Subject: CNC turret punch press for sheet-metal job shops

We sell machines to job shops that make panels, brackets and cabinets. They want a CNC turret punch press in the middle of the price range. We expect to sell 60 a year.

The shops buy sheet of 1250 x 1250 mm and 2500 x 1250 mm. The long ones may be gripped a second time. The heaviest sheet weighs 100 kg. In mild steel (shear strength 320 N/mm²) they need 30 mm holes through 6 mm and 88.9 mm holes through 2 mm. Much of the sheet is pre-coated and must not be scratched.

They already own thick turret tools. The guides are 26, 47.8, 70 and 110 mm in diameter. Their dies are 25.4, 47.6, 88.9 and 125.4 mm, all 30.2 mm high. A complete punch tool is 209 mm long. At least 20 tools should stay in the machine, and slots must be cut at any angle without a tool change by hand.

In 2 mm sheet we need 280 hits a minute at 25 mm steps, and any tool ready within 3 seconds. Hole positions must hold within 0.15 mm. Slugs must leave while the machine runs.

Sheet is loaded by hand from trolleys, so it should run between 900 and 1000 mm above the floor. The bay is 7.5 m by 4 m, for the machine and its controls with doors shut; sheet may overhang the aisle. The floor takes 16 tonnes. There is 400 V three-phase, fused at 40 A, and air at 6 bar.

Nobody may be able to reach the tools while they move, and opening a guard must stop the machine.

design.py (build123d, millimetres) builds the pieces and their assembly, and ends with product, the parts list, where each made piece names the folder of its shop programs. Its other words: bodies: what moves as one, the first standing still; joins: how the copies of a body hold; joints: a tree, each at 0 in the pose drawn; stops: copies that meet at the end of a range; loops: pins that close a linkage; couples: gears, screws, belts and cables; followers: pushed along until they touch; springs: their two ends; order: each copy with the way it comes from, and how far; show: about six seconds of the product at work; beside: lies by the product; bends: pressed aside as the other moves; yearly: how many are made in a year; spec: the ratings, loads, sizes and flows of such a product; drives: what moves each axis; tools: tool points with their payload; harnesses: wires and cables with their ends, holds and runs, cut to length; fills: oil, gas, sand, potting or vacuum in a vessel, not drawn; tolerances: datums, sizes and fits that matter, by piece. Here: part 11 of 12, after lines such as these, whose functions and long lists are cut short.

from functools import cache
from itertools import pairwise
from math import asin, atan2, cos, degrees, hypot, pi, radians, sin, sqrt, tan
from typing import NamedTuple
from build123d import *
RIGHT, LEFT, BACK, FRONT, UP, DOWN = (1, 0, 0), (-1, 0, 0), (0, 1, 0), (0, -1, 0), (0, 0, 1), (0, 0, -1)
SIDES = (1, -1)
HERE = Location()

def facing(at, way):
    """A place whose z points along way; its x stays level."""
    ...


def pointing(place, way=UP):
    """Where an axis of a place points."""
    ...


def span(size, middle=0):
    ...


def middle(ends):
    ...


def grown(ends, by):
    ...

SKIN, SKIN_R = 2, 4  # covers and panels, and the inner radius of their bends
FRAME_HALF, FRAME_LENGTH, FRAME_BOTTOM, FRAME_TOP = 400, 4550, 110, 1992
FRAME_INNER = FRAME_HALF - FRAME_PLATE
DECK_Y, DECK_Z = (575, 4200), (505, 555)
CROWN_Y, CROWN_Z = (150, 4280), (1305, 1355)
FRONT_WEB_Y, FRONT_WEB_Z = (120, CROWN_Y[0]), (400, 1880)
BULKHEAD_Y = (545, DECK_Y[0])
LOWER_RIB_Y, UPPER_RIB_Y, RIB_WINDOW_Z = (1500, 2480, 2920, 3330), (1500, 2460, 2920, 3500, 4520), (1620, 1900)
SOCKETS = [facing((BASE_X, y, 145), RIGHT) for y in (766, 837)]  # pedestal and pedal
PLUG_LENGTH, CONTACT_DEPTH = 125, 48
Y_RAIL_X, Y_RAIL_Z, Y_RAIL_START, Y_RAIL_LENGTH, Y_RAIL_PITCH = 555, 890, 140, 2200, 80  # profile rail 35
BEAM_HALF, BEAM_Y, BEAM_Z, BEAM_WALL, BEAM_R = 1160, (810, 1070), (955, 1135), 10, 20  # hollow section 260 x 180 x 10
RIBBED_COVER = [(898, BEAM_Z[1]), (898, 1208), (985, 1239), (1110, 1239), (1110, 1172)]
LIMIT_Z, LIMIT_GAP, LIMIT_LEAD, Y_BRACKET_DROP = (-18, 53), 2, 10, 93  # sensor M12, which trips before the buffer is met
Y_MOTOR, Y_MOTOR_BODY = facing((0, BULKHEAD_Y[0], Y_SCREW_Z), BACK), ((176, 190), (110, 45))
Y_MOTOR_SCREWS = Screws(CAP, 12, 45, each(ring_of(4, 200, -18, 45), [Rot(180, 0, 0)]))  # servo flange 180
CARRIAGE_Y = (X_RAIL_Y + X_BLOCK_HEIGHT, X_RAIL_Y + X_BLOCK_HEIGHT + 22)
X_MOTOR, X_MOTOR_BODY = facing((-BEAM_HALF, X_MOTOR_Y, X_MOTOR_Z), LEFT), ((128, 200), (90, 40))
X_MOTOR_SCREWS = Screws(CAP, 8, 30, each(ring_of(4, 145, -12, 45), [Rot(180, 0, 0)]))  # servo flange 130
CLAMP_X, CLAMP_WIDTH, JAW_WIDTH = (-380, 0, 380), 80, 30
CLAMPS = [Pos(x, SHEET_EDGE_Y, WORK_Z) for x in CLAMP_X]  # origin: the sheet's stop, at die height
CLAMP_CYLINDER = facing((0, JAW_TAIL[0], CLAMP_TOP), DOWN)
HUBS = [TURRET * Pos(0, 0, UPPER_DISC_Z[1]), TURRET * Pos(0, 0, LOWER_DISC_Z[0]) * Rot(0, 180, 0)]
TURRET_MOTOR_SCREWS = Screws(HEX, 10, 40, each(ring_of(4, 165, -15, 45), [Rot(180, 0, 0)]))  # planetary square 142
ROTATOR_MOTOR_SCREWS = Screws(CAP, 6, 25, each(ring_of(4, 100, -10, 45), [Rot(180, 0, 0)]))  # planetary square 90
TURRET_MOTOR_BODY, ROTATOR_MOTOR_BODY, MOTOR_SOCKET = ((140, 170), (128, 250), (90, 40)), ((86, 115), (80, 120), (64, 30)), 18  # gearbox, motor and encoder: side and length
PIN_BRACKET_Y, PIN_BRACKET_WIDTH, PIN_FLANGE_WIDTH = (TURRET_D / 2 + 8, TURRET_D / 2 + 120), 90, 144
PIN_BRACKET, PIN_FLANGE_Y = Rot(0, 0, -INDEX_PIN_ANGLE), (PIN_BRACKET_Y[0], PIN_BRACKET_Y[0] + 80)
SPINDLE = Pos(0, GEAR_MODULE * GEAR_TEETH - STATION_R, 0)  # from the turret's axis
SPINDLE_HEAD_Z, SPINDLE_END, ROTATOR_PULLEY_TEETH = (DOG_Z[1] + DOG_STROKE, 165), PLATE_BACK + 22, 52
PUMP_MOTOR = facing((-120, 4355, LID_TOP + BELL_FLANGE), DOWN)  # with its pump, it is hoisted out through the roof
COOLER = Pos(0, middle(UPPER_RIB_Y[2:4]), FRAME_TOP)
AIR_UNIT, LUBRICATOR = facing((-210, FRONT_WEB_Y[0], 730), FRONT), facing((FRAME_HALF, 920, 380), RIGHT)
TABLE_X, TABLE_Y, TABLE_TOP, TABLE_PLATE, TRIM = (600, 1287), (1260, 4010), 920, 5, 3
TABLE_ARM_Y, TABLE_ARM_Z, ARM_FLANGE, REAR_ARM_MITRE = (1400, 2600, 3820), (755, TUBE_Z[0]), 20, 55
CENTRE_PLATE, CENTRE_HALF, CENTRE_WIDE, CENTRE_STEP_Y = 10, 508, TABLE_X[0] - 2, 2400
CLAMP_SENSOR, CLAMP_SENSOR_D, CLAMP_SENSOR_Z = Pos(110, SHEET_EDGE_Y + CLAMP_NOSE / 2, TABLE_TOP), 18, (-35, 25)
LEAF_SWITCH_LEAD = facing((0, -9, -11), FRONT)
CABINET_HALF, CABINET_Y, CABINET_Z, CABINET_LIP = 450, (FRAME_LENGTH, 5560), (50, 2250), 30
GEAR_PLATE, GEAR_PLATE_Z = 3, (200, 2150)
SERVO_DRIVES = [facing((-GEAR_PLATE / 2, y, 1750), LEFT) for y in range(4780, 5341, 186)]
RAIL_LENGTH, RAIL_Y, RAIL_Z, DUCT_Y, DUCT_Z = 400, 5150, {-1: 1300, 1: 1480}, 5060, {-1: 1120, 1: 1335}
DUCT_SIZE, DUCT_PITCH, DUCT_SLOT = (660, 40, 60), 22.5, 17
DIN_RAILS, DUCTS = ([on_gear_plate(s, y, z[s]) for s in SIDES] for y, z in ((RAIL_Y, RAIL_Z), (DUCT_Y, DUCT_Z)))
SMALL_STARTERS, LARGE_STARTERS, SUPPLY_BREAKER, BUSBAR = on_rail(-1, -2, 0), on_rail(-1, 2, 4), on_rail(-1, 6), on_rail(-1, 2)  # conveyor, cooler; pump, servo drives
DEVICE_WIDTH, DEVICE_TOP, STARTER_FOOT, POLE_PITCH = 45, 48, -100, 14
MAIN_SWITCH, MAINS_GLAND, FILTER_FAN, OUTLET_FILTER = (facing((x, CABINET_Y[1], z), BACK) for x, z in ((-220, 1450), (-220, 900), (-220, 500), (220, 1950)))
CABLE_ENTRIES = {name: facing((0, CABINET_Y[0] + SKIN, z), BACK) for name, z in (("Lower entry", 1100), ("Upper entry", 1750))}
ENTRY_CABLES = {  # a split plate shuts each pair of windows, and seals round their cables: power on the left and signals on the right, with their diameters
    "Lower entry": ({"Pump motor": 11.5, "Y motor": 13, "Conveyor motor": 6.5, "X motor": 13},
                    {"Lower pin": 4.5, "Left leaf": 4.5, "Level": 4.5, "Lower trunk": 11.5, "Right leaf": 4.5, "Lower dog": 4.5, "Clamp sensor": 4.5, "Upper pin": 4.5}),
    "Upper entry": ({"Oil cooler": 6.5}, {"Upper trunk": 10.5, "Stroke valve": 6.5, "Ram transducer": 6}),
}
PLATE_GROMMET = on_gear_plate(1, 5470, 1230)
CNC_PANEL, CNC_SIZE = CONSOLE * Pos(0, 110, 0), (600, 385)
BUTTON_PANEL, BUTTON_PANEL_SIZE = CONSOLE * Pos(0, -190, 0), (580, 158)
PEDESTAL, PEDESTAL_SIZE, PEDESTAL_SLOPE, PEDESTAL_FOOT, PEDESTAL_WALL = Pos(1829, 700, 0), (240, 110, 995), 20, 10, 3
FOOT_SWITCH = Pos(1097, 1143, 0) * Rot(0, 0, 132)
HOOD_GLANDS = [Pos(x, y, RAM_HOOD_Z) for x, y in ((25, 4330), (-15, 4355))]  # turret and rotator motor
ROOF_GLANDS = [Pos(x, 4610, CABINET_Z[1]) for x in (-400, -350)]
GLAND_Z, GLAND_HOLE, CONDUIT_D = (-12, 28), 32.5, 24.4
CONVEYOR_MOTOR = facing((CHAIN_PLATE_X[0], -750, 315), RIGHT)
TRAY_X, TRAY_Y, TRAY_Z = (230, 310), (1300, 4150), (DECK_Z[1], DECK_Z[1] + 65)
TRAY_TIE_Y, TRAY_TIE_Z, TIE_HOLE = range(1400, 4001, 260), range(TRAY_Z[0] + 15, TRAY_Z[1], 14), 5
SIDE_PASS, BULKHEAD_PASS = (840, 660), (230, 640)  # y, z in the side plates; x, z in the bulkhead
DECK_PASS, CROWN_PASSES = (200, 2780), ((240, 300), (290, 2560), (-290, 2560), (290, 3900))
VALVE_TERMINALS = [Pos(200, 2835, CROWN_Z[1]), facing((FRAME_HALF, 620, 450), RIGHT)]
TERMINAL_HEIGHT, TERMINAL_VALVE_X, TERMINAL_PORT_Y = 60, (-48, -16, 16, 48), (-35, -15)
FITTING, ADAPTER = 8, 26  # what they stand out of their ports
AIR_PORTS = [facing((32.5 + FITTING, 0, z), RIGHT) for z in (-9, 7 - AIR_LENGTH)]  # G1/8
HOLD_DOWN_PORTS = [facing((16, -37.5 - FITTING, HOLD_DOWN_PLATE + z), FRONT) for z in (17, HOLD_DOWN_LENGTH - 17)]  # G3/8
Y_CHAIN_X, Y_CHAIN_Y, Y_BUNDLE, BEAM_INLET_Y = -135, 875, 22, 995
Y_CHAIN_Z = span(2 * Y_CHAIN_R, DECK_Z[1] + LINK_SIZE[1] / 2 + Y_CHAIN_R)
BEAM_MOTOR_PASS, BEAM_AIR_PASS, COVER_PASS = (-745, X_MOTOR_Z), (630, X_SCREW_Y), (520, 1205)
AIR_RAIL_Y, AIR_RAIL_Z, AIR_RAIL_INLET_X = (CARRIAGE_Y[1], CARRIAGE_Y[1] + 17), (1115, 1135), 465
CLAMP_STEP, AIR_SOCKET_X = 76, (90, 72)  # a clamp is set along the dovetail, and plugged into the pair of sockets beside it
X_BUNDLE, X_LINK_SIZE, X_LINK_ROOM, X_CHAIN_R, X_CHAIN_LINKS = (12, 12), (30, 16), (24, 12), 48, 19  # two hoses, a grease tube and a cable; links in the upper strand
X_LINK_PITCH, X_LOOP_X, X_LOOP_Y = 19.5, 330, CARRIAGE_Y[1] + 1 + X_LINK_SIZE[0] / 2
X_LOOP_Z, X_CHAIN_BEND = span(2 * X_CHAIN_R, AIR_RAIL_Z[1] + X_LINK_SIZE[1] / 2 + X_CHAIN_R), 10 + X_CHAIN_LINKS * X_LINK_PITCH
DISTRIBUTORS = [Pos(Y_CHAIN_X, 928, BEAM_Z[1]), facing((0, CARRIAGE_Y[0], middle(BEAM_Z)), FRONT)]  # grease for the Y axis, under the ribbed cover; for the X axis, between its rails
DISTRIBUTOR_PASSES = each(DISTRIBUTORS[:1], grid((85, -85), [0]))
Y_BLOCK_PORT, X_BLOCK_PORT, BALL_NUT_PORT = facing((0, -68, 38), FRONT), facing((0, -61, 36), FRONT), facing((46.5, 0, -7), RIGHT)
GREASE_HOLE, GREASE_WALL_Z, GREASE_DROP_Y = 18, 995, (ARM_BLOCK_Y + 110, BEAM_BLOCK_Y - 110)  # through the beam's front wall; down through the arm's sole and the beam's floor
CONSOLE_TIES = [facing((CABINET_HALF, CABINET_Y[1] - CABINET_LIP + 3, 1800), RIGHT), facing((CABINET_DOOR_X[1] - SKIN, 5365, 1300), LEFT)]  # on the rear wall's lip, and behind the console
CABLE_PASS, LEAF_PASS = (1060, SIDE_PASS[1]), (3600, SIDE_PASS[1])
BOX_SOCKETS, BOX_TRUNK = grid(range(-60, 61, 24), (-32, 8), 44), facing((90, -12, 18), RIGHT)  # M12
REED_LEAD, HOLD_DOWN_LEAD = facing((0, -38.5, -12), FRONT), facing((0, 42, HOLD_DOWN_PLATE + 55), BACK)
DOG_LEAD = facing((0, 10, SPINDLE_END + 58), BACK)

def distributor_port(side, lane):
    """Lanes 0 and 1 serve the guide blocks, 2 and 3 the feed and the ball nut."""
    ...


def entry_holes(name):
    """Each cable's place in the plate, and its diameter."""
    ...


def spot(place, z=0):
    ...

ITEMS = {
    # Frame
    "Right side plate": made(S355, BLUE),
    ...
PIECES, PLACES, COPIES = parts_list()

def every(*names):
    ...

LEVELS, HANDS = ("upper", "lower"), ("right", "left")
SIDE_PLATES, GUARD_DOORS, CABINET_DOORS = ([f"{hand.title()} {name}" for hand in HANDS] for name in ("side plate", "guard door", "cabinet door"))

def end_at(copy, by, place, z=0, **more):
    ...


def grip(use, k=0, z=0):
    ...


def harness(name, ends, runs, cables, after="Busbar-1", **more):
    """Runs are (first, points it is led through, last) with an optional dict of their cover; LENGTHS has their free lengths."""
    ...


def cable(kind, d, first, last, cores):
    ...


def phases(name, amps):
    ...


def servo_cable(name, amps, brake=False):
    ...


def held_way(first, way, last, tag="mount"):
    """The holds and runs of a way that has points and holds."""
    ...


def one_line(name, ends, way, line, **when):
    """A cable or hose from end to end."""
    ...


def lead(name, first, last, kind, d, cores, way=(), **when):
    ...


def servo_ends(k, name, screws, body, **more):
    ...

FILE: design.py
def roof_lead(k, name, screws, body, amps, arch, way):
    roof, hood = ROOF_GLANDS[k].position, HOOD_GLANDS[k].position
    bow = [(p.X, p.Y, arch) for p in (roof + (hood - roof) * t for t in (0.3, 0.7))]
    return harness(name, servo_ends(k, name, screws, body), [("drive", [], "roof"), ("roof", bow, "hood", {"cover": "grey conduit 18"}), ("hood", way, "motor")], [servo_cable(name.split()[0].upper(), amps, k == 0)],
                   "@rear roof", holds={"roof": grip("Roof gland", k, middle(GLAND_Z)), "hood": grip("Hood gland", k, middle(GLAND_Z))})


def mains_lead(k, name, plug, socket, kind, d, amps, way):
    starter, place = STARTERS[k]
    first = end_at(starter, "pluggable 5.08 4", place * facing((0, STARTER_FOOT, 85), FRONT), keyed=f"coding pin {k + 1}", after=starter, **({"amps": 24} if k < len(SMALL_STARTERS) else LARGE_CONTACTS))
    return lead(name, first, end_at(f"{name}-1", plug, socket), kind, d, phases(name.split()[0].upper(), amps), way)


def hose(name, size, first, last, way=(), **when):
    """Each end is a copy and a port on it."""
    return one_line(name, {end: end_at(copy, "fitting", port) for end, (copy, port) in (("in", first), ("out", last))}, way, size, **when)


def valve_port(terminal, valve, y):
    return f"Valve terminal-{terminal + 1}", VALVE_TERMINALS[terminal] * Pos(TERMINAL_VALVE_X[valve], y, TERMINAL_HEIGHT)


def dog_swivel(k):
    return f"Dog cylinder-{k + 1}", HUBS[k] * SPINDLE * Pos(0, 0, SPINDLE_END + 70)


def adapter(k):
    return f"Hose adapter-{k + 1}", PLACES["Hose adapter"][k] * Pos(0, 0, ADAPTER)


def hose_pair(name, terminal, valve, use, k, ports, way, **when):
    """The second hose lies beside the first; a list in the way has a hold for each."""
    return [hose(f"{name} air {'AB'[n]}", AIR_HOSE, valve_port(terminal, valve, y), (COPIES[use][k], ITEMS[use].places[k] * port),
                 [point[n] if isinstance(point, list) else [v + 5 * n for v in point] for point in way], **when) for n, (y, port) in enumerate(zip(TERMINAL_PORT_Y, ports))]


def in_tray(side, lane, d, first, last):
    """Ties to a wall of the tray, at every other row of its holes; the lanes lie above each other."""
    x, z, step = TRAY_X[side > 0] - side * (SKIN + d / 2 + 0.2), TRAY_TIE_Z.start + (lane + 0.5) * TRAY_TIE_Z.step, 2 if last > first else -2
    return [tied("Cable tray-1", (x, TRAY_TIE_Y[k], z), (0, step / 2, 0)) | IN_OPEN_FRAME for k in range(first, last + step, step)]


def through_wall(line):
    """The entry plate that closes round this cable."""
    name = next(name for name in ENTRY_CABLES if line in entry_holes(name))
    return {"by": f"{name}-1", "at": spot(CABLE_ENTRIES[name] * entry_holes(name)[line][0], 4), "along": list(FRONT), "after": f"{name}-1"}


def to_tray(line, lane):
    """From the cabinet past the pump motor."""
    return [through_wall(line), (0, 4260 + 15 * lane, 1050), (240 + 15 * lane, 4240, 780), (245, 4140, 610 + 16 * lane)]


def into_frame(lane):
    """From the lower valve terminal through the right side plate."""
    y, z = SIDE_PASS[0] + 8 * lane - 14, SIDE_PASS[1] - 6 * lane + 6
    return [(540 + 8 * lane, 700, 480), (490 + 6 * lane, y - 30, z - 50), (FRAME_HALF, y, z), (FRAME_INNER, y, z)]


def signals(*nets):
    """Cores in the colours of DIN 47100; the supply carries what the others draw."""
    amps = {net: CONTROL_AMPS.get(net, 0.1) for net in nets if net not in ("+24V", "0V")}
    supply = round(sum(one for net, one in amps.items() if not net.startswith("STOP")), 1)
    return [(net, colour, amps.get(net, min(supply, 2))) for net, colour in zip(nets, CORE_COLOURS)]


def stop_loop(first, last):
    """Both channels into and out of a stretch of the loop: right leaf, left leaf, console, right guard, left guard, near end, pedestal."""
    return [f"STOP_{channel}{n}" for channel in "AB" for n in (first, last)]


def on_board(ref):
    return {"board": "Interface board-1", "ref": ref, "keyed": f"coding {ref}"}


def on_use(use, k, by, place, **more):
    """An end at a place on the k-th copy of a use."""
    return end_at(COPIES[use][k], by, ITEMS[use].places[k] * place, **more)


def box_socket(box, k, pins=4):
    return on_use("Junction box", box, f"M12 {pins}", BOX_SOCKETS[k], keyed=f"marker sleeve {k + 1}", **({} if box else {"after": "@punch turret"}))


def box_lead(name, box, k, last, nets, way=(), kind="cable", **when):
    pins, d = (4, 4.5) if len(nets) <= 4 else (8, 6)
    return lead(name, box_socket(box, k, pins), last, f"{pins}x0.25 {kind}", d, signals(*nets), way, **when)


def board_lead(name, ref, last, kind, d, way):
    return lead(name, on_board(ref), last, kind, d, signals(*BOARD_PINS[ref]), way)


def in_duct(k, slot, y=0, depth=30):
    return spot(DUCTS[k] * Pos(SIDES[k] * slot * DUCT_PITCH, y, depth))


def ducted(k, *taps):
    """The breakouts and runs of a loom in a duct. Each tap is an end, its slot, 1 if it leaves upward or -1, and points beyond."""
    inner = sorted({slot for _, slot, *_ in taps[1:-1]})
    forks = {f"{HANDS[k]} duct {slot}": {"at": in_duct(k, slot), "along": list(BACK)} for slot in inner}
    runs = [(a, [], b, {"in": f"Wiring duct-{k + 1}"}) for a, b in pairwise(forks)]
    for end, slot, side, *way in taps:
        fork = min(inner, key=lambda other: abs(other - slot))
        along = [in_duct(k, slot + (0.6 if fork > slot else -0.6))] * (fork != slot)
        runs.append((f"{HANDS[k]} duct {fork}", [*along, in_duct(k, slot, side * (DUCT_SIZE[1] / 2 + 5)), *way], end, *[LOOM] * bool(way)))
    return forks, runs


def wired(net, size, amps, *pins):
    """Wires from pin to pin."""
    return [[net, a, b, size, amps] for a, b in pairwise(pins)]


def three_phase(tag, mm2, amps, *ends):
    return [wire for n in (1, 2, 3) for wire in wired(f"{tag}L{n}", f"{mm2} mm2 black", amps, *(f"{end}.{n}" for end in ends))]


def stuck_on(copy, at, along):
    """A self-adhesive tie mount."""
    return {"by": "glue", "on": copy, "at": list(at), "along": list(along)}


def tied(copy, at, along):
    return {"tie": copy, "at": list(at), "along": list(along)}


def on_sill(rib, x, d, along=FRONT):
    """In the window of an upper rib."""
    return stuck_on(f"Upper rib-{rib + 1}", (x, UPPER_RIB_Y[rib], RIB_WINDOW_Z[0] + d / 2 + 0.2), along) | IN_OPEN_FRAME


def on_deck(x, y, d=6):
    return stuck_on("Deck-1", (x, y, DECK_Z[1] + d / 2 + 0.2), LEFT) | IN_OPEN_FRAME


def on_carriage(x, z, along):
    return stuck_on("Carriage-1", (x, CARRIAGE_Y[0] - 2.2, z), along) | {"after": "Carriage-1"}


def on_table_arm(x, z, d=6):
    return stuck_on("Table arm-3", (x, TABLE_ARM_Y[0] + 30.2 + d / 2, z), LEFT) | {"after": "Table arm-3"}


def on_pin_bracket(k):
    """A mount for each hose."""
    place = HUBS[k] * PIN_BRACKET
    return [stuck_on(f"Pin bracket-{k + 1}", spot(place * Pos(PIN_BRACKET_WIDTH / 2 + 3.2, PIN_BRACKET_Y[1] - inset, 100)), pointing(place, DOWN)) | {"after": f"Pin bracket-{k + 1}"} for inset in (34, 12)]


def distributor(k, side, lane):
    return f"Grease distributor-{k + 1}", DISTRIBUTORS[k] * distributor_port(side, lane)


def grease_line(name, first, use, k, port, way, after, plugged=None):
    """It is laid when its distributor is in place, and may be pushed into its last fitting at a later step."""
    ends = {"in": end_at(first[0], "fitting", first[1]), "out": on_use(use, k, "fitting", port, **({"after": plugged} if plugged else {}))}
    return one_line(f"{name} grease", ends, way, GREASE_TUBE, after=after)


def into_beam(side, lane):
    """From the Y axis's distributor down through the beam's top."""
    x, y = DISTRIBUTOR_PASSES[side < 0].position.X, distributor(0, side, lane)[1].position.Y
    return [(x + side * 4, y, BEAM_Z[1] - BEAM_WALL), (x + side * 50, y - 20, 1020)]


def to_y_block(side, lane):
    """Lane 0 goes on through the arm, lane 1 drops through the beam's floor."""
    x, y = side * Y_RAIL_X, GREASE_DROP_Y[lane]
    if lane:
        return [(x - side * 110, y + 10, 1010), (x - side * 15, y, 995), (x, y, BEAM_Z[0] + 5), (x, y + 8, 934)]
    return [(x - side * 120, 900, GREASE_WALL_Z), (x + side * 10, 875, GREASE_WALL_Z), (x, BEAM_Y[0], GREASE_WALL_Z), (x, y + 50, 1005), (x, y, 975), (x, y - 8, 936)]


def over_ribs(line, x, d):
    """From a top entry of the cabinet forward through a rib's window."""
    return [through_wall(line), (x, 4330, 1600), (x, 3900, 1560), on_sill(3, x, d)]


def through_side(lane):
    """From the lower junction box up through the right side plate."""
    y, z = CABLE_PASS[0] + 6 * lane - 15, CABLE_PASS[1] - 12
    return [(545, y - 40, 280), (450, y, z - 120), (FRAME_HALF, y, z), (FRAME_INNER, y, z)]


def along_side(line, side, z, *ys):
    """From the cabinet forward along the inside of a side plate, under the throat."""
    mounts = [stuck_on(f"{SIDE_PLATES[side < 0]}-1", (side * (FRAME_INNER - 2.5), y, z), FRONT) | IN_OPEN_FRAME for y in ys]
    return [through_wall(line), (230 + side * 85, 4300, 1000), *[(120, 4225, 1010), (-300, 4215, 1000)] * (side < 0), *mounts]


STARTERS, LARGE_CONTACTS = list(zip(every("Small starter", "Large starter"), SMALL_STARTERS + LARGE_STARTERS)), {"amps": 32, "mm2": 6}
AIR_HOSE, AIR_MAIN, OIL_HOSE = {"kind": "PU hose 6x4", "d": 6}, {"kind": "PU hose 10x7", "d": 10}, {"kind": "hydraulic hose DN 12, two wire braids, 330 bar", "d": 22}
RETURN_HOSE = {"kind": "hydraulic return hose DN 25, textile braid and wire helix, 17 bar", "d": 35}
CONDUIT, CHAIN, FLOOR = {"cover": "conduit 18"}, {"chain": True}, CONDUIT_D / 2
GREASE_TUBE, LOOM, SPIRAL, IN_OPEN_FRAME = {"kind": "PA hose 4x2", "d": 4}, {"cover": "ties"}, {"cover": "spiral"}, {"after": "Junction box-1"}
CORE_COLOURS = ["white", "brown", "green", "yellow", "grey", "pink", "blue", "red", "black", "violet", "grey-pink", "red-blue",
                *(f"{base}-{ring}" for ring in ("green", "yellow", "grey", "pink", "blue", "red", "black") for base in ("white", "brown"))]
CONTROL_AMPS = {"SAFE_24V": 1, "HIGH_PRESSURE": 1.3, "GREASE": 0.8}
UPPER_VALVES, LOWER_VALVES = ["LEFT_HOLD", "UPPER_DOG", "UPPER_PIN", "RIGHT_HOLD"], ["GAUGE", "LOWER_DOG", "LOWER_PIN", "CLAMPS"]
CONTACTORS, GUARD_SOLENOIDS = ["RUN_CONVEYOR", "RUN_COOLER", "RUN_PUMP", "RUN_DRIVES"], ["UNLOCK_RIGHT", "UNLOCK_LEFT"]
PEDESTAL_CORES = dict(zip(("stop.1", "stop.2", "stop.3", "stop.4", "gauge.1", "gauge.2", "start.1", "start.2"), signals(*stop_loop(6, 7), "+24V", "RAISE_GAUGE", "+24V", "START")))
PEDAL_NETS = ["+24V", "PEDAL_DOWN", "PEDAL_UP"]
BOARD_PINS = {
    "J1": ["+24V", "0V"],
    "J2": ["+24V", "0V", "SAFE_24V", "HIGH_PRESSURE", *UPPER_VALVES, "RIGHT_HOLD_UP", "LEFT_HOLD_UP", "CHARGED", "UPPER_DOG_IN", "UPPER_DOG_OUT", *GUARD_SOLENOIDS, *stop_loop(3, 5)],
    "J3": ["+24V", "0V", "SAFE_24V", "GREASE", *LOWER_VALVES, "Y_LIMIT_1", "Y_LIMIT_2", "X_LIMIT_1", "X_LIMIT_2", "GAUGE_DOWN", "CLAMPS_SHUT", *PEDAL_NETS[1:], "RAISE_GAUGE", "START", "AIR_OK", *stop_loop(5, 7)],
    "J4": stop_loop(2, 3),
    "J5": ["+24V", "UPPER_PIN_IN", "UPPER_PIN_OUT"],
    "J6": ["+24V", "LOWER_PIN_IN", "LOWER_PIN_OUT"],
    "J7": ["+24V", "OIL_LEVEL", "OIL_HOT"],
    "J8": [*stop_loop(0, 7), "SAFE_24V", *CONTACTORS],
    "J9": ["0V", "CLOCK", "DATA_IN", "DATA_OUT", "LATCH", "DISABLE"],
    "J10": stop_loop(0, 1),
    "J11": stop_loop(1, 2),
    "J12": ["+24V", "LOWER_DOG_IN", "LOWER_DOG_OUT"],
}
THROUGH_BULKHEAD, GAUGE_MOUNT_X = (BULKHEAD_PASS[0], middle(BULKHEAD_Y), BULKHEAD_PASS[1]), (-690, -945)
LIMIT_TAIL, CONTACTS, CLAMP_LOOM = facing((0, 0, LIMIT_Z[0]), DOWN), facing((0, -10, 8 - CONTACT_DEPTH), FRONT), (AIR_RAIL_Y[1], AIR_RAIL_Z[1] + 10)
TO_NEAR_END = [[(560, 760, 340), (440, 480, 380), stuck_on("Right side plate-1", (FRAME_HALF + 2.5, 90, z), FRONT), (340, -30, 480)] for z in (430, 450)]
LEFT_FORKS, LEFT_RUNS = ducted(1, *((f"coil {k + 1}", 2 * k - 2, 1) for k in range(len(STARTERS))), ("breaker", 6, 1), ("earth", 11, 1), ("fan", 12, -1), ("grommet", 14, 1))
RIGHT_FORKS, RIGHT_RUNS = ducted(0, ("J8", -9, 1), ("J1", -7, 1), ("controller", -4, -1), ("bus", -4, -1), ("relay", -2, 1), ("strip", 2, 1), ("24 V", 7, 1), ("400 V", 9, 1),
                                 ("grommet", 14, -1, spot(PLATE_GROMMET, 20), spot(PLATE_GROMMET)))
X_CABLE_TIES, X_CABLE_RUNS = held_way("drive", [*to_tray("X motor", 2), *in_tray(-1, 2, 13, 10, 4), (236, 2020, 632), (170, 1760, 610)], "deck", "tray")
X_GREASE_MOUNTS, X_GREASE_RUNS = held_way("x moving", [(410, 1148, 1152), (425, 1124, 1146), on_carriage(425, 1100, DOWN), on_carriage(370, middle(BEAM_Z), LEFT), on_carriage(115, middle(BEAM_Z), LEFT)],
                                          "distributor X", "carriage")
CLAMP_MOUNTS = {"clamps": 240, "before clamp 2": 125, "after clamp 2": -85, "last clamp": -240}  # on the air rail
DRIVE_ENDS = [f"drive {k}" for k in range(len(SERVO_DRIVES), 0, -1)]
CONSOLE_DEVICES = [(use, k) for use in ("Console selector", "Console button") for k in range(len(COPIES[use]))]
LENGTHS = {
    "Turret motor": [460, 715, 375], "Rotator motor": [560, 580, 690], "Y motor": [870, 1150, *[522] * 5, 1400],
    "Beam": [1050, 1075, 522, 522, 522, 885, 165, 155, 200, 220, 400, 445, 420, 1385, 275, 1165, 250, 230, 980, 1370, 1095, 1245, 875, 140, 145, 170, 90, 256, 72, 125, 115, 240, 300, 120, 220, 160, 220],
    "Pump motor": [700, 405], "Oil cooler": [970, 1155, 390], "Conveyor motor": [550, 1380, *[522] * 4, 2755], "Pedestal": [2265, 925, 160, 140, 165], "Foot switch": [1630],
    "Mains": [82, 295, 305, 435], "Busbar feed": [450], "Drive supply": [605, 240, 240, 240],
    "Cabinet control": [45, 45, 45, 112, 22, 120, 80, 80, 80, 135, 155, 610, 200, 68, 45, 90, 112, 45, 175, 140, 120, 115, 90, 120, 85, 85, 315, 390, 240, 240, 240], "Board link": [340],
    "Console": [955, 700, 440, 640, 760, 740], "Console buttons": [110, 90, 200, 260, 140, 120, 215], "Upper trunk": [345, 1155, 630, 320], "Stroke valve": [735, 1155, 630, 420],
    "Ram transducer": [800, 1185, 630, 375], "Upper air valves": [335], "Pressure valve": [380], "Dump valve": [455], "Pressure switch": [445], "Right hold-down switch": [695, 295, 160],
    "Left hold-down switch": [495, 155], "Right interlock": [790, 320], "Left interlock": [460, 320], "Upper pin switches": [585, 410, 145, 125, 275, 92, 160],
    "Lower pin switches": [470, 850, 355, 125], "Level switch": [480, 645], "Upper dog switches": [495], "Lower dog switches": [530, 685, 405, 405, 405, 645],
    "Right leaf switch": [655, 720, 355, 690], "Left leaf switch": [630, 1220, 355, 690], "Clamp sensor": [310, 655, *[455] * 6, 335], "Lower trunk": [465, 870, *[522] * 5, 970],
    "Lower air valves": [355], "Lubricator": [230], "Air dump valve": [950, 975], "End stop button": [950, 1150], "Pedestal socket": [200], "Pedal socket": [175], "Y limit 1": [1195],
    "Y limit 2": [2130], "Gauge switch": [1280, 256, 1380, 256, 185], "Upper air main": [2150, 990, 655], "Lower air main": [1515], "Left hold-down air A": [1045], "Left hold-down air B": [1160],
    "Right hold-down air A": [570], "Right hold-down air B": [675], "Upper pin air A": [310, 600, 900, 175], "Upper pin air B": [295, 600, 890, 195], "Upper dog air": [560],
    "Gauge air A": [920, 256, 1300, 256, 180], "Gauge air B": [920, 256, 1295, 256, 160], "Lower pin air A": [1395, *[522] * 4, 350, 315, 290, 175],
    "Lower pin air B": [1390, *[522] * 4, 360, 310, 275, 195], "Lower dog air": [1140, 522, 1340], "Clamp 1 air A": [100], "Clamp 1 air B": [53], "Clamp 2 air A": [100], "Clamp 2 air B": [53],
    "Clamp 3 air A": [100], "Clamp 3 air B": [53], "Pump line 1": [285], "Pump line 2": [320], "Oil at 70 bar": [2905], "Oil at 285 bar": [2840], "Oil to cooler": [640], "Oil to filter": [2265],
    "Frame earth": [675, 735, 125], "Right door earth": [800, 560], "Left door earth": [660, 560], "Y nut grease": [335, 180], "X nut grease": [140, 146, 105, 47, 74], "Y block 1 grease": [1260],
    "Y block 2 grease": [980], "Y block 3 grease": [850], "Y block 4 grease": [575], "X block 1 grease": [125], "X block 2 grease": [125], "X block 3 grease": [125], "X block 4 grease": [125],
}

HARNESSES = [
    roof_lead(0, "Turret motor", TURRET_MOTOR_SCREWS, TURRET_MOTOR_BODY, 8, 2410, []),
    roof_lead(1, "Rotator motor", ROTATOR_MOTOR_SCREWS, ROTATOR_MOTOR_BODY, 2, 2370, [(-110, 4150, 1960)]),
    one_line("Y motor", servo_ends(2, "Y motor", Y_MOTOR_SCREWS, Y_MOTOR_BODY, exit=list(RIGHT), row=list(UP)),
             [*to_tray("Y motor", 0), *in_tray(-1, 0, 13, 10, 0), (260, 900, 570), THROUGH_BULKHEAD, (200, 300, 760)], servo_cable("Y", 11)),
    harness("Beam",
            {**servo_ends(3, "X motor", X_MOTOR_SCREWS, X_MOTOR_BODY),
             **{f"valve {n}": end_at(copy, "fitting", port) for n, (copy, port) in zip("AB", (valve_port(1, 3, y) for y in TERMINAL_PORT_Y))},
             **{f"rail {n}": end_at("Air rail-1", "fitting", facing((AIR_RAIL_INLET_X, middle(AIR_RAIL_Y), z), LEFT)) for n, z in zip("AB", span(14, AIR_RAIL_Z[1] + 15))},
             **{f"box {n}": box_socket(1, 8 + n) for n in (1, 2, 3)},
             **{f"limit {k + 1}": on_use("X limit switch", k, "lead", LIMIT_TAIL) for k in range(2)},
             **{f"grease {axis}": on_use("Lubricator", 0, "fitting", facing((-50, y, 90), LEFT)) for axis, y in (("X", 10), ("Y", -10))},
             **{f"distributor {axis}": on_use("Grease distributor", k, "fitting", distributor_port(1, 2), after=f"Grease distributor-{k + 1}") for k, axis in enumerate("YX")},
             "strip": {"by": "strip", "at": [CLAMP_X[2] + 45, CLAMP_LOOM[0] + 50, CLAMP_LOOM[1]], "along": list(BACK), "body": "x axis"},
             **{f"clamp {k + 1}": on_use("Clamp cylinder", k, "lead", REED_LEAD, pitch=2) for k in range(len(CLAMPS))}},
            [*X_CABLE_RUNS, *((end, [], "valves") for end in ("valve A", "valve B", "grease X", "grease Y")),
             *((f"box {n}", [(580, 830, 300)], "valves") for n in (1, 2, 3)), ("valves", [*into_frame(3)[1:], (210, 1000, 600), (180, 1620, 570)], "deck", LOOM),
             ("deck", [], "y fixed", LOOM), ("y fixed", [(Y_CHAIN_X, 665, middle(Y_CHAIN_Z))], "y moving", CHAIN), ("y moving", [], "beam", LOOM), ("beam", [(-62, 935, 1085), (-54, 925, 1126)], "distributor Y"),
             ("beam", [(-300, 980, 1090), (-620, 960, 1060), (BEAM_MOTOR_PASS[0], BEAM_Y[0], BEAM_MOTOR_PASS[1])], "motor"),
             *(("beam", [(Y_CHAIN_X + s * 90, 1030, 1040), (s * 400, 1030, 1000), (s * 950, 1000, 1000)], f"limit {k + 1}") for k, s in enumerate(SIDES)),
             ("beam", [(0, 1020, 1030), (300, 1020, 1000), (560, 1020, 1020), (*BEAM_AIR_PASS, BEAM_Z[1]), (COVER_PASS[0], RIBBED_COVER[-1][0], COVER_PASS[1])], "x fixed", LOOM),
             ("x fixed", [(X_LOOP_X - X_CHAIN_BEND - X_CHAIN_R, X_LOOP_Y, middle(X_LOOP_Z))], "x moving", CHAIN), *(("x moving", [], f"rail {n}") for n in "AB"),
             *X_GREASE_RUNS, ("x moving", [], "strip"),
             ("strip", [], "clamp 3"), ("strip", [(CLAMP_X[2] - 60, CLAMP_LOOM[0] + 70, CLAMP_LOOM[1])], "clamps"), ("clamps", [(60, 1246, 1120)], "clamp 2"),
             *((a, [], b) for a, b in pairwise(CLAMP_MOUNTS)), ("last clamp", [(CLAMP_X[0] + 60, 1246, 1120)], "clamp 1")],
            [servo_cable("X", 8), *({**AIR_HOSE, "from": f"valve {n}", "to": f"rail {n}"} for n in "AB"), *({**GREASE_TUBE, "from": f"grease {axis}", "to": f"distributor {axis}"} for axis in "XY"),
             *(cable("3x0.25 chain cable", 4, f"box {n}", f"limit {n}", signals("+24V", "0V", f"X_LIMIT_{n}")) for n in (1, 2)),
             cable("2x0.25 chain cable", 3.5, "box 3", "strip", signals("+24V", "CLAMPS_SHUT"))],
            holds={"valves": {"at": [560, 740, 500], "along": [0, 0.7, 0.7]}, "deck": {"at": [30, 1700, 575], "along": list(LEFT)}, "beam": {"at": [Y_CHAIN_X, BEAM_INLET_Y, 985], "along": list(UP)},
                   "y fixed": grip("Y energy chain"), "y moving": grip("Chain hanger"), "x fixed": grip("X energy chain") | {"row": list(BACK)}, "x moving": grip("X chain end") | {"row": list(BACK)},
                   **X_CABLE_TIES, **X_GREASE_MOUNTS, **{name: stuck_on("Air rail-1", (x, AIR_RAIL_Y[1] + 1.5, AIR_RAIL_Z[0] + 2), LEFT) for name, x in CLAMP_MOUNTS.items()}},
            wires=[[net, a, b, "0.25 mm2 brown", 0.1] for net, a, b in (("+24V", "strip.1", "clamp 3.1"), ("CLAMP_3", "clamp 3.2", "clamp 2.1"), ("CLAMP_2", "clamp 2.2", "clamp 1.1"),
                                                                       ("CLAMPS_SHUT", "clamp 1.2", "strip.2"))]),
    mains_lead(2, "Pump motor", "M23 6", PUMP_MOTOR * facing((-160, 0, -230), DOWN), "4x4 cable", 11.5, 21, [(-110, 5000, 1040), through_wall("Pump motor")]),
    mains_lead(1, "Oil cooler", "M12 power 4", COOLER * facing((-170, 180, 0), DOWN), "4x0.75 cable", 6.5, 0.8, [(-110, 4950, 1120), (-180, 4640, 1500), *over_ribs("Oil cooler", -175, 6.5)]),
    mains_lead(0, "Conveyor motor", "M12 power 4", CONVEYOR_MOTOR * facing((0, -45, -45), FRONT), "4x0.75 cable", 6.5, 0.4,
               [*to_tray("Conveyor motor", 1), *in_tray(-1, 1, 6.5, 9, 1), (255, 1300, 575), (290, 900, 565), (250, *THROUGH_BULKHEAD[1:]), (270, 380, 450), (270, 100, 290), (230, -150, 130), (225, -600, 110)]),
    harness("Pedestal",
            {"plug": end_at("Socket-1", "M23 12", SOCKETS[0], PLUG_LENGTH, drawn="Plug-1", keyed="insert position 1"),
             "strip": {"by": "strip", "at": spot(PEDESTAL * Pos(0, PEDESTAL_SIZE[1] / 2, 840)), "along": list(UP)},
             **{name: on_use(use, 0, "ferrule", CONTACTS, pitch=4) for name, use in (("stop", "Pedestal stop button"), ("gauge", "Pedestal selector"), ("start", "Start button"))}},
            [("plug", [(960, 780, 80), *((x, y, FLOOR) for x, y in ((1110, 850), (1040, 960), (875, 900), (720, 830), (695, 675), (835, 515), (1000, 480), (1300, 600), (1540, 750)))], "inlet", CONDUIT),
             ("inlet", [], "strip"), *(("strip", [], name) for name in ("stop", "gauge", "start"))],
            [cable("8x0.75 cable", 9, "plug", "strip", PEDESTAL_CORES.values())], "@pedestal", holds={"inlet": grip("Pedestal gland", 0, middle(GLAND_Z))},
            wires=[[net, f"strip.{pin}", to, f"0.75 mm2 {colour}", 0.1] for pin, (to, (net, colour, _)) in enumerate(PEDESTAL_CORES.items(), 1)]),
    harness("Foot switch",
            {"plug": end_at("Socket-2", "M23 12", SOCKETS[1], PLUG_LENGTH, drawn="Plug-2", keyed="insert position 2"), "pedal": end_at("Foot switch-1", "mould", FOOT_SWITCH * facing((0, 0, 40), BACK))},
            [("plug", [(980, 850, 110), (1180, 800, 45), *((x, y, FLOOR) for x, y in ((1170, 650), (1000, 590), (840, 620), (800, 740))), (870, 890, 42)], "pedal", CONDUIT)],
            [cable("4x0.75 cable", 6.5, "plug", "pedal", signals(*PEDAL_NETS))], "Foot switch-1"),
    # In the cabinet
    harness("Mains",
            {"works": {"by": "open", "at": spot(MAINS_GLAND, 90), "out": list(FRONT)}, "strip": {"by": "strip", "at": spot(MAINS_GLAND * Pos(0, 220, -130)), "along": list(UP)},
             "switch": on_use("Main switch", 0, "ferrule", facing((0, -40, -60), FRONT), pitch=POLE_PITCH), "earth": on_use("Terminal strip", 0, "ferrule", facing((-30, 28, 35), BACK))},
            [("works", [], "gland"), ("gland", [], "strip"), ("strip", [], "switch"), ("strip", [(-90, 5380, 1380)], "earth")],
            [cable("4x10 cable", 24, "works", "strip", [*((f"WORKS_L{n}", "black", 37) for n in (1, 2, 3)), ("PE", "green-yellow", 0)])],
            holds={"gland": grip("Mains gland", 0, middle(GLAND_Z))}, wires=[*three_phase("WORKS_", 10, 37, "strip", "switch"), *wired("PE", "10 mm2 green-yellow", 0, "strip.4", "earth.1")]),
    harness("Frame earth",
            {"strip": on_use("Terminal strip", 0, "ferrule", facing((12, -28, 35), FRONT)), "frame": on_use("Cabinet screw", 0, "ring M12", HERE, out=list(UP), row=list(BACK))},
            [("strip", [(-90, 5265, 1160), (-85, 5240, 1050)], "plate"), ("plate", [(-120, 4750, 620)], "wall"), ("wall", [], "frame")], [],
            holds={"plate": stuck_on("Gear plate-1", (-GEAR_PLATE / 2 - 3.4, 5000, 750), FRONT), "wall": stuck_on("Cabinet front wall-1", (-370, CABINET_Y[0] + SKIN + 3.4, 430), DOWN)},
            wires=wired("PE", "10 mm2 green-yellow", 0, "strip.1", "frame.1")),
    *(harness(f"{hand.title()} door earth",
              {"plate": on_use("DIN rail screw", k + 1, "ring M5", Pos(0, 0, 2), out=list(BACK), row=[s, 0, 0]), "door": on_use("Earth tab", k, "spade 6.3", Pos(0, 0, 12))},
              [("plate", [(s * 50, 5430, RAIL_Z[s] - 25), (s * 330, 5520, 1130)], "wall"), ("wall", [(s * 425, 5490, 800), (s * 490, 5420, 600)], "door")], [], door,
              holds={"wall": stuck_on("Cabinet rear wall-1", (s * 405, CABINET_Y[1] - SKIN - 2.6, 950), DOWN)}, wires=wired("PE", "4 mm2 green-yellow", 0, "plate.1", "door.1"))
      for k, (hand, s, door) in enumerate(zip(HANDS, SIDES, ("@console door", "@plain door")))),
    harness("Busbar feed",
            {"switch": on_use("Main switch", 0, "ferrule", facing((0, 40, -60), BACK), pitch=POLE_PITCH),
             "busbar": on_use("Busbar", 0, "ferrule", facing((-2 * DEVICE_WIDTH, DEVICE_TOP + 40, 55), BACK), pitch=POLE_PITCH)},
            [("switch", [(-150, 5400, 1535)], "busbar", LOOM)], [], wires=three_phase("", 10, 37, "switch", "busbar")),
    harness("Drive supply",
            {"starter": on_use("Large starter", 1, "pluggable 5.08 4", facing((0, STARTER_FOOT, 85), FRONT), keyed="coding pin 4", **LARGE_CONTACTS),
             **{f"drive {k + 1}": on_use("Servo drive", k, "ferrule", facing((0, -165, 125), FRONT), pitch=10) for k in range(len(SERVO_DRIVES))}},
            [("starter", [(-150, 5230, 1150), (-150, 5330, 1400)], DRIVE_ENDS[0], LOOM), *((a, [], b, LOOM) for a, b in pairwise(DRIVE_ENDS))], [],
            wires=[*three_phase("DRIVE_", 4, 16, "starter", *DRIVE_ENDS), *wired("PE", "4 mm2 green-yellow", 0, *(f"{end}.4" for end in ("starter", *DRIVE_ENDS)))]),

    harness("Cabinet control",
            {**{f"coil {k + 1}": end_at(copy, "ferrule", place * facing((0, STARTER_FOOT, 30), FRONT), pitch=6, after=copy) for k, (copy, place) in enumerate(STARTERS)},
             **{f"drive {k + 1}": on_use("Servo drive", k, "pluggable 3.81 5", facing((0, -165, 25), FRONT), keyed=f"coding pin {k + 1}") for k in range(len(SERVO_DRIVES))},
             "breaker": on_use("Supply breaker", 0, "ferrule", facing((0, -DEVICE_TOP, 45), FRONT), pitch=POLE_PITCH), "earth": on_use("Terminal strip", 0, "ferrule", facing((-22, -28, 35), FRONT)),
             "fan": on_use("Filter fan", 0, "lead", facing((0, 95, -70), BACK), pitch=3), "J8": on_board("J8"), "J1": on_board("J1"),
             "controller": on_use("Controller", 0, "pluggable 5.08 2", facing((-105, 165, 30), BACK)), "bus": on_use("Controller", 0, "pluggable 3.81 2", facing((-75, 165, 30), BACK)),
             "relay": on_use("Safety relay", 0, "pluggable 5.08 8", facing((0, -50, 35), FRONT)), "strip": on_use("Fuse strip", 0, "ferrule", facing((0, -28, 35), FRONT), pitch=6),
             **{end: on_use("Power supply", 0, "ferrule", facing((s * DUCT_PITCH, -62, 35), FRONT), pitch=7) for end, s in zip(("400 V", "24 V"), SIDES)}},
            [*LEFT_RUNS, *RIGHT_RUNS, *((a, [], b, {"cover": "twisted"}) for a, b in pairwise(["grommet", *DRIVE_ENDS]))], [],
            holds={**LEFT_FORKS, **RIGHT_FORKS, "grommet": {"at": spot(PLATE_GROMMET, -30), "along": list(RIGHT)}},
            wires=[*three_phase("SUPPLY_", 1.5, 0.6, "breaker", "400 V"), *wired("PE", "1.5 mm2 green-yellow", 0, "earth.1", "400 V.4"),
                   *(wire for pole, (net, colour) in enumerate((("+24V", "blue"), ("0V", "white-blue")))
                     for n, (mm2, amps, *ends) in enumerate(((4, 17, "24 V"), (1, 3, "J1"), (1, 8, "controller"), (1, 3, "relay"), (0.5, 0.8, "fan"), (0.5, 2, *DRIVE_ENDS)), 1)
                     for wire in wired(net, f"{mm2} mm2 {colour}", amps, f"strip.{6 * pole + n}", *(f"{end}.{pole + 1}" for end in ends))),
                   *(wire for n, net in enumerate(stop_loop(0, 7), 1) for wire in wired(net, "0.5 mm2 orange", 0.1, f"J8.{n}", f"relay.{n + 2}")),
                   *wired("SAFE_24V", "0.75 mm2 red", 2, "J8.5", "relay.7", *(f"coil {n}.1" for n in range(len(STARTERS), 0, -1))),
                   *wired("SAFE_24V", "0.5 mm2 red", 0.2, "relay.8", *(f"{end}.3" for end in DRIVE_ENDS)),
                   *(wire for n, net in enumerate(CONTACTORS, 1) for wire in wired(net, "0.5 mm2 blue", 0.2, f"J8.{n + 5}", f"coil {n}.2")),
                   *(wire for n, (net, colour) in enumerate((("CAN_H", "yellow"), ("CAN_L", "green")), 1) for wire in wired(net, f"0.34 mm2 {colour}", 0.1, f"bus.{n}", *(f"{end}.{n + 3}" for end in DRIVE_ENDS)))]),
    board_lead("Board link", "J9", on_use("Controller", 0, "D-sub 9", facing((-150, 165, 120), BACK)), "6x0.25 screened cable", 6, []),
    harness("Console",
            {"J4": on_board("J4"), "controller": on_use("Controller", 0, "M23 12", facing((190, 100, 120), RIGHT)), "stop": on_use("Console stop button", 0, "ferrule", CONTACTS, pitch=4),
             "panel": on_use("CNC panel", 0, "M23 12", facing((180, 60, -50), DOWN), exit=list(BACK), row=list(UP))},
            [("J4", [(170, 4950, 1600), (300, 5400, 1540)], "fork"), ("controller", [(200, 5490, 1300)], "fork"), ("fork", [(350, 5500, 1850), (410, 5485, 1915), (455, 5512, 1870)], "wall", SPIRAL),
             ("wall", [(500, 5440, 1550)], "door", SPIRAL), ("door", [(540, 5320, 1190), (500, 5290, 1320), (510, 5380, 1580)], "panel"), ("door", [(555, 5290, 1150), (540, 4900, 1220)], "stop")],
            [cable("4x0.5 cable", 5.5, "J4", "stop", signals(*BOARD_PINS["J4"])),
             cable("7x0.5 screened cable", 8, "controller", "panel", [*signals("+24V", "0V", "TX+", "TX-", "RX+", "RX-"), ("PE", "green-yellow", 0)])], "@console door",
            holds={"fork": stuck_on("Cabinet rear wall-1", (330, CABINET_Y[1] - SKIN - 7.5, 1680), UP),
                   **{name: tied(copy, spot(place, 7.5), DOWN) for name, copy, place in zip(("wall", "door"), ("Cabinet rear wall-1", "Right cabinet door-1"), CONSOLE_TIES)}}),
    harness("Console buttons",
            {"panel": on_use("CNC panel", 0, "pluggable 3.81 12", facing((0, 21 - CNC_SIZE[1] / 2, -35), FRONT)),
             **{f"button {n}": on_use(use, k, "ferrule", facing((0, 0, -CONTACT_DEPTH), DOWN), pitch=8) for n, (use, k) in enumerate(CONSOLE_DEVICES, 1)}},
            [("panel", [], "fork"), *(("fork", [], f"button {n}", LOOM) for n, _ in enumerate(CONSOLE_DEVICES, 1))], [], "@console unit",
            holds={"fork": {"at": spot(BUTTON_PANEL * Pos(0, 30, -85)), "along": list(DOWN)}},
            wires=[[net, f"panel.{2 * n + pin - 2}", f"button {n}.{pin}", "0.5 mm2 blue", 0.1] for n, _ in enumerate(CONSOLE_DEVICES, 1) for pin, net in ((1, "+24V"), (2, f"BUTTON_{n}"))]),
    # Along the top of the frame
    board_lead("Upper trunk", "J2", on_use("Junction box", 0, "lead", BOX_TRUNK), "21x0.34 cable", 10.5, [(120, 4700, 1650), *over_ribs("Upper trunk", 150, 10.5), on_sill(2, -20, 10.5), (-55, 2860, 1500)]),
    lead("Stroke valve", on_use("Controller", 0, "M12 5", facing((-190, 120, 130), LEFT), keyed="marker sleeve 1"), on_use("Stroke valve", 0, "M12 5", Pos(0, 0, 90)), "5x0.5 screened cable", 6.5,
         [("+24V", "brown", 2), ("0V", "blue", 2), ("SPOOL+", "white", 0.02), ("SPOOL-", "black", 0.02), ("SPOOL_AT", "grey", 0.02)],
         [(200, 4650, 1400), *over_ribs("Stroke valve", 164, 6.5), on_sill(2, -5, 6.5)]),
    lead("Ram transducer", on_use("Controller", 0, "M12 8", facing((-190, 80, 130), LEFT)), on_use("Ram transducer", 0, "M12 8", Pos(0, 0, 85)), "6x0.25 screened cable", 6,
         signals("+24V", "0V", "SSI_CLOCK+", "SSI_CLOCK-", "SSI_DATA+", "SSI_DATA-"), [(220, 4680, 1400), (245, 4650, 1700), *over_ribs("Ram transducer", 176, 6), on_sill(2, 10, 6)]),
    box_lead("Upper air valves", 0, 11, on_use("Valve terminal", 0, "M12 8", facing((-70, 10, 17), LEFT), after="Valve terminal-1"), ["+24V", *UPPER_VALVES], [(0, 2880, 1480)]),
    box_lead("Pressure valve", 0, 2, on_use("Pressure valve", 0, "M12 4", Pos(68, 0, 45), keyed="marker sleeve 3"), ["+24V", "HIGH_PRESSURE"], [(-225, 2790, 1700)]),
    box_lead("Dump valve", 0, 10, on_use("Dump valve", 0, "lead", facing((0, -18, 45), FRONT)), ["SAFE_24V", "0V"], [(0, 2850, 1510), (110, 2770, 1490)]),
    box_lead("Pressure switch", 0, 4, on_use("Pressure switch", 0, "M12 4", facing((-22, 0, 18), LEFT), keyed="marker sleeve 5"), ["+24V", "CHARGED"], [(-140, 2720, 1470), (-140, 2530, 1480)]),
    box_lead("Upper dog switches", 0, 3, on_use("Dog cylinder", 0, "lead", DOG_LEAD), ["+24V", "UPPER_DOG_IN", "UPPER_DOG_OUT"], [(-90, 2865, 1470)], "robot cable"),
    *(box_lead(f"{hand.title()} hold-down switch", 0, (5, 1)[k], on_use("Hold-down cylinder", k, "lead", HOLD_DOWN_LEAD), ["+24V", f"{hand.upper()}_HOLD_UP"],
               [*[(-125, 2700, 1400), (-125, 2520, 1365), stuck_on("Crown plate-1", (150, 2505, CROWN_Z[1] + 2.5), RIGHT) | IN_OPEN_FRAME, (230, 2510, 1375)] * (k == 0),
                (s * 295, 2550, middle(CROWN_Z)), stuck_on(f"{SIDE_PLATES[k]}-1", (s * (FRAME_INNER - 2.5), 2490, 1268), FRONT), (s * 385, 2480, 1228)])
      for k, (hand, s) in enumerate(zip(HANDS, SIDES))),
    *(harness(f"{hand.title()} interlock", {"in": box_socket(0, (9, 6)[k], 8), "out": on_use("Guard switch", k, "lead", facing((-32, 0, 12), LEFT))},
              [("in", [*[(0, 2900, 1400)] * (k == 0), (s * 320, 2895, 1375), (s * 400, 2860, 1378)], "plate"), ("plate", [(s * 480, 2620, 1500)], "out")],
              [cable("8x0.25 cable", 6, "in", "out", signals(*stop_loop(k + 3, k + 4), "+24V", f"UNLOCK_{hand.upper()}"))], f"@{hand} post",
              holds={"plate": stuck_on(f"{SIDE_PLATES[k]}-1", (s * (FRAME_HALF + 3.2), 2720, 1420), FRONT)}) for k, (hand, s) in enumerate(zip(HANDS, SIDES))),
    # Behind the turrets
    board_lead("Upper pin switches", "J5", on_use("Pin cylinder", 0, "lead", REED_LEAD), "3x0.25 cable", 4.5,
               [through_wall("Upper pin"), stuck_on("Right side plate-1", (FRAME_INNER - 2.5, 4200, 1240), FRONT),
                *(stuck_on("Crown plate-1", (325, y, CROWN_Z[0] - 2.5), FRONT) for y in (4080, 3960)), (270, 3850, 1230),
                *(stuck_on("Pin bracket-1", spot(HUBS[0] * PIN_BRACKET * Pos(-38, PIN_BRACKET_Y[1] + 2.5), z), DOWN) for z in (90, 0)), (243, 3778, 962)]),
    board_lead("Lower pin switches", "J6", on_use("Pin cylinder", 1, "lead", REED_LEAD), "3x0.25 cable", 4.5,
               [through_wall("Lower pin"), (20, 4520, 1040), (-290, 4480, 980), stuck_on("Left side plate-1", (2.5 - FRAME_INNER, 4200, 850), FRONT),
                stuck_on("Rear centre plate-1", (-290, 3870, TABLE_TOP - CENTRE_PLATE - 2.5), FRONT)]),
    board_lead("Level switch", "J7", on_use("Level switch", 0, "M12 4", Pos(0, 0, 46)), "3x0.25 cable", 4.5, [through_wall("Level"), (300, 4450, 900)]),
    board_lead("Lower dog switches", "J12", on_use("Dog cylinder", 1, "lead", DOG_LEAD), "3x0.25 robot cable", 4.5,
               [*along_side("Lower dog", 1, 720, 4100, 3700, 3300, 2900), *((DECK_PASS[0], DECK_PASS[1] + 10, z) for z in grown(DECK_Z, 25)[::-1]), (110, 2870, 440)]),
    *(board_lead(f"{hand.title()} leaf switch", f"J{10 + k}", on_use("Leaf switch", k, "lead", LEAF_SWITCH_LEAD), "4x0.25 cable", 4.5,
                 [*along_side(f"{hand.title()} leaf", s, 690, 4100, 3750), *((s * x, *LEAF_PASS) for x in (FRAME_INNER, FRAME_HALF)), (s * 590, 3560, 700)]) for k, (hand, s) in enumerate(zip(HANDS, SIDES))),
    lead("Clamp sensor", on_use("Controller", 0, "M12 4", facing((-190, 40, 130), LEFT), keyed="marker sleeve 2"), on_use("Clamp sensor", 0, "lead", facing((0, 0, CLAMP_SENSOR_Z[0]), DOWN)), "3x0.25 cable", 4.5,
         signals("+24V", "0V", "JAW_SEEN"), [*along_side("Clamp sensor", 1, 745, *range(4100, 1399, -450)), (200, CLAMP_SENSOR.position.Y, 760)]),
    # Along the deck, and behind the service cover
    board_lead("Lower trunk", "J3", on_use("Junction box", 1, "lead", BOX_TRUNK), "25x0.34 cable", 11.5,
               [(150, 4680, 1300), through_wall("Lower trunk"), (310, 4400, 950), (302, 4170, 630), *in_tray(1, 0, 11.5, 10, 0), (280, 1160, 620), *through_side(5)[:0:-1], (430, 1060, 280)]),
    box_lead("Lower air valves", 1, 6, on_use("Valve terminal", 1, "M12 8", facing((50, -50, 17), FRONT)), ["+24V", *LOWER_VALVES]),
    box_lead("Lubricator", 1, 8, on_use("Lubricator", 0, "M12 4", Pos(0, -35, 120)), ["+24V", "GREASE"]),
    box_lead("Air dump valve", 1, 7, on_use("Air unit", 0, "M12 4", facing((-65, -31, 38), FRONT)), ["SAFE_24V", "0V", "+24V", "AIR_OK"], [*TO_NEAR_END[0], (0, 60, 480), (-230, 80, 500)]),
    box_lead("End stop button", 1, 0, on_use("End stop button", 0, "ferrule", CONTACTS, pitch=4, after=COPIES["End stop nut"][0]), stop_loop(5, 6), [*TO_NEAR_END[1], (0, -40, 460), (-350, -40, 560)], after="@end cover"),
    *(box_lead(f"{name} socket", 1, k + 1, on_use("Socket", k, "lead", facing((0, 0, -18), DOWN)), nets, after="@service panel")
      for k, (name, nets) in enumerate((("Pedestal", [net for net, _, _ in PEDESTAL_CORES.values()]), ("Pedal", PEDAL_NETS)))),
    *(box_lead(f"Y limit {k + 1}", 1, k + 3, on_use("Y limit switch", k, "lead", LIMIT_TAIL), ["+24V", "0V", f"Y_LIMIT_{k + 1}"], [*through_side(k + 1), *((x, y, 560) for x, y in way)])
      for k, way in enumerate(([(230, 1020), (110, 880)], [(215, 1200), (215, 1600), (150, 2150)]))),
    box_lead("Gauge switch", 1, 5, on_use("Gauge cylinder", 0, "lead", REED_LEAD), ["+24V", "GAUGE_DOWN"],
             [*through_side(0), (270, 950, 560), (215, 670, 560), *(on_deck(x, 588, 4.5) for x in (120, Y_CHAIN_X)), (-250, 660, 560), (-270, 950, 600), (-middle((FRAME_INNER, FRAME_HALF)), *CABLE_PASS),
              (-540, 1120, 620), (-560, 1300, 620), (-570, 1450, 740), *(on_table_arm(x, 822, 4.5) for x in GAUGE_MOUNT_X)]),
    # Air at 6 bar
    hose("Upper air main", AIR_MAIN, ("Air unit-1", AIR_UNIT * facing((95, 14, 38), RIGHT)), valve_port(0, 0, 15),
         [(-30, middle(FRONT_WEB_Y), 750), (160, 210, 900), (*CROWN_PASSES[0], middle(CROWN_Z)), (200, 700, 1420), *(on_sill(rib, 60, 10, BACK) for rib in (0, 1)), (100, 2640, 1720), (130, 2820, 1600)]),
    hose("Lower air main", AIR_MAIN, ("Air unit-1", AIR_UNIT * facing((95, -14, 38), RIGHT)), valve_port(1, 0, 15),
         [(-20, middle(FRONT_WEB_Y), 710), (150, 330, 660), (215, THROUGH_BULKHEAD[1], 655), (240, 770, 670), *into_frame(0)[::-1]]),
    *hose_pair("Left hold-down", 0, 0, "Hold-down cylinder", 1, HOLD_DOWN_PORTS, [(140, 2740, 1470), (135, 2540, 1420), (0, 2495, 1380), (-200, 2510, 1410), (*CROWN_PASSES[2], middle(CROWN_Z)), (-310, 2640, 1225)],
               after="@left hold-down unit"),
    *hose_pair("Right hold-down", 0, 3, "Hold-down cylinder", 0, HOLD_DOWN_PORTS, [(270, 2700, 1460), (*CROWN_PASSES[1], middle(CROWN_Z)), (305, 2640, 1225)], after="@right hold-down unit"),
    *hose_pair("Upper pin", 0, 2, "Pin cylinder", 0, AIR_PORTS, [(120, 2860, 1560), *([on_sill(rib, x, 6, BACK) for x in (70, 82)] for rib in (2, 3)), (260, 3840, 1480), (*CROWN_PASSES[3], middle(CROWN_Z)),
                                                              (305, 3790, 1265), on_pin_bracket(0)], after="@upper pin unit"),
    hose("Upper dog air", AIR_HOSE, valve_port(0, 1, TERMINAL_PORT_Y[0]), dog_swivel(0), after="Dog cylinder-1"),
    *hose_pair("Gauge", 1, 0, "Gauge cylinder", 0, AIR_PORTS,
               [*into_frame(1), (220, 700, 570), *([on_deck(x, y) for y in (600, 612)] for x in (120, Y_CHAIN_X)), (-260, 760, 620), (-middle((FRAME_INNER, FRAME_HALF)), *SIDE_PASS),
                (-520, 1000, 620), (-540, 1300, 610), (-560, 1455, 710), *([on_table_arm(x, z) for z in (800, 780)] for x in GAUGE_MOUNT_X)]),
    *hose_pair("Lower pin", 1, 2, "Pin cylinder", 1, AIR_PORTS,
               [*into_frame(2), (285, 930, 620), (288, 1320, 592), *map(list, zip(*(in_tray(1, lane, 6, 1, 9) for lane in (0.75, 1.25)))), (260, 3875, 628),
                [on_deck(100, y) for y in (3885, 3897)], (-65, 3870, 562), (-110, 3820, 562), [on_deck(-170, y) for y in (3795, 3807)], (-285, 3790, 575), on_pin_bracket(1)], after="@lower pin unit"),
    hose("Lower dog air", AIR_HOSE, valve_port(1, 1, TERMINAL_PORT_Y[0]), dog_swivel(1),
         [*into_frame(1.5), (290, 930, 630), *in_tray(1, 2, 6, 0, 2), (232, 2280, 628), (DECK_PASS[0], 2680, 585), (*DECK_PASS, middle(DECK_Z)), (150, 2785, 360), (50, 2795, 335)], after="Dog cylinder-2"),
    *(hose(f"Clamp {k + 1} air {'AB'[n]}", AIR_HOSE, ("Air rail-1", facing((x + AIR_SOCKET_X[n], AIR_RAIL_Y[1], middle(AIR_RAIL_Z)), BACK)), (COPIES["Clamp cylinder"][k], CLAMPS[k] * CLAMP_CYLINDER * port))
      for k, x in enumerate(CLAMP_X) for n, port in enumerate(AIR_PORTS)),
    # Grease
    *(grease_line(f"Y block {k + 1}", distributor(0, s, lane), "Y block", k, Y_BLOCK_PORT, [*into_beam(s, lane), *to_y_block(s, lane)], "@beam", COPIES["Y block"][k])
      for k, (lane, s) in enumerate((lane, s) for lane in (0, 1) for s in SIDES)),
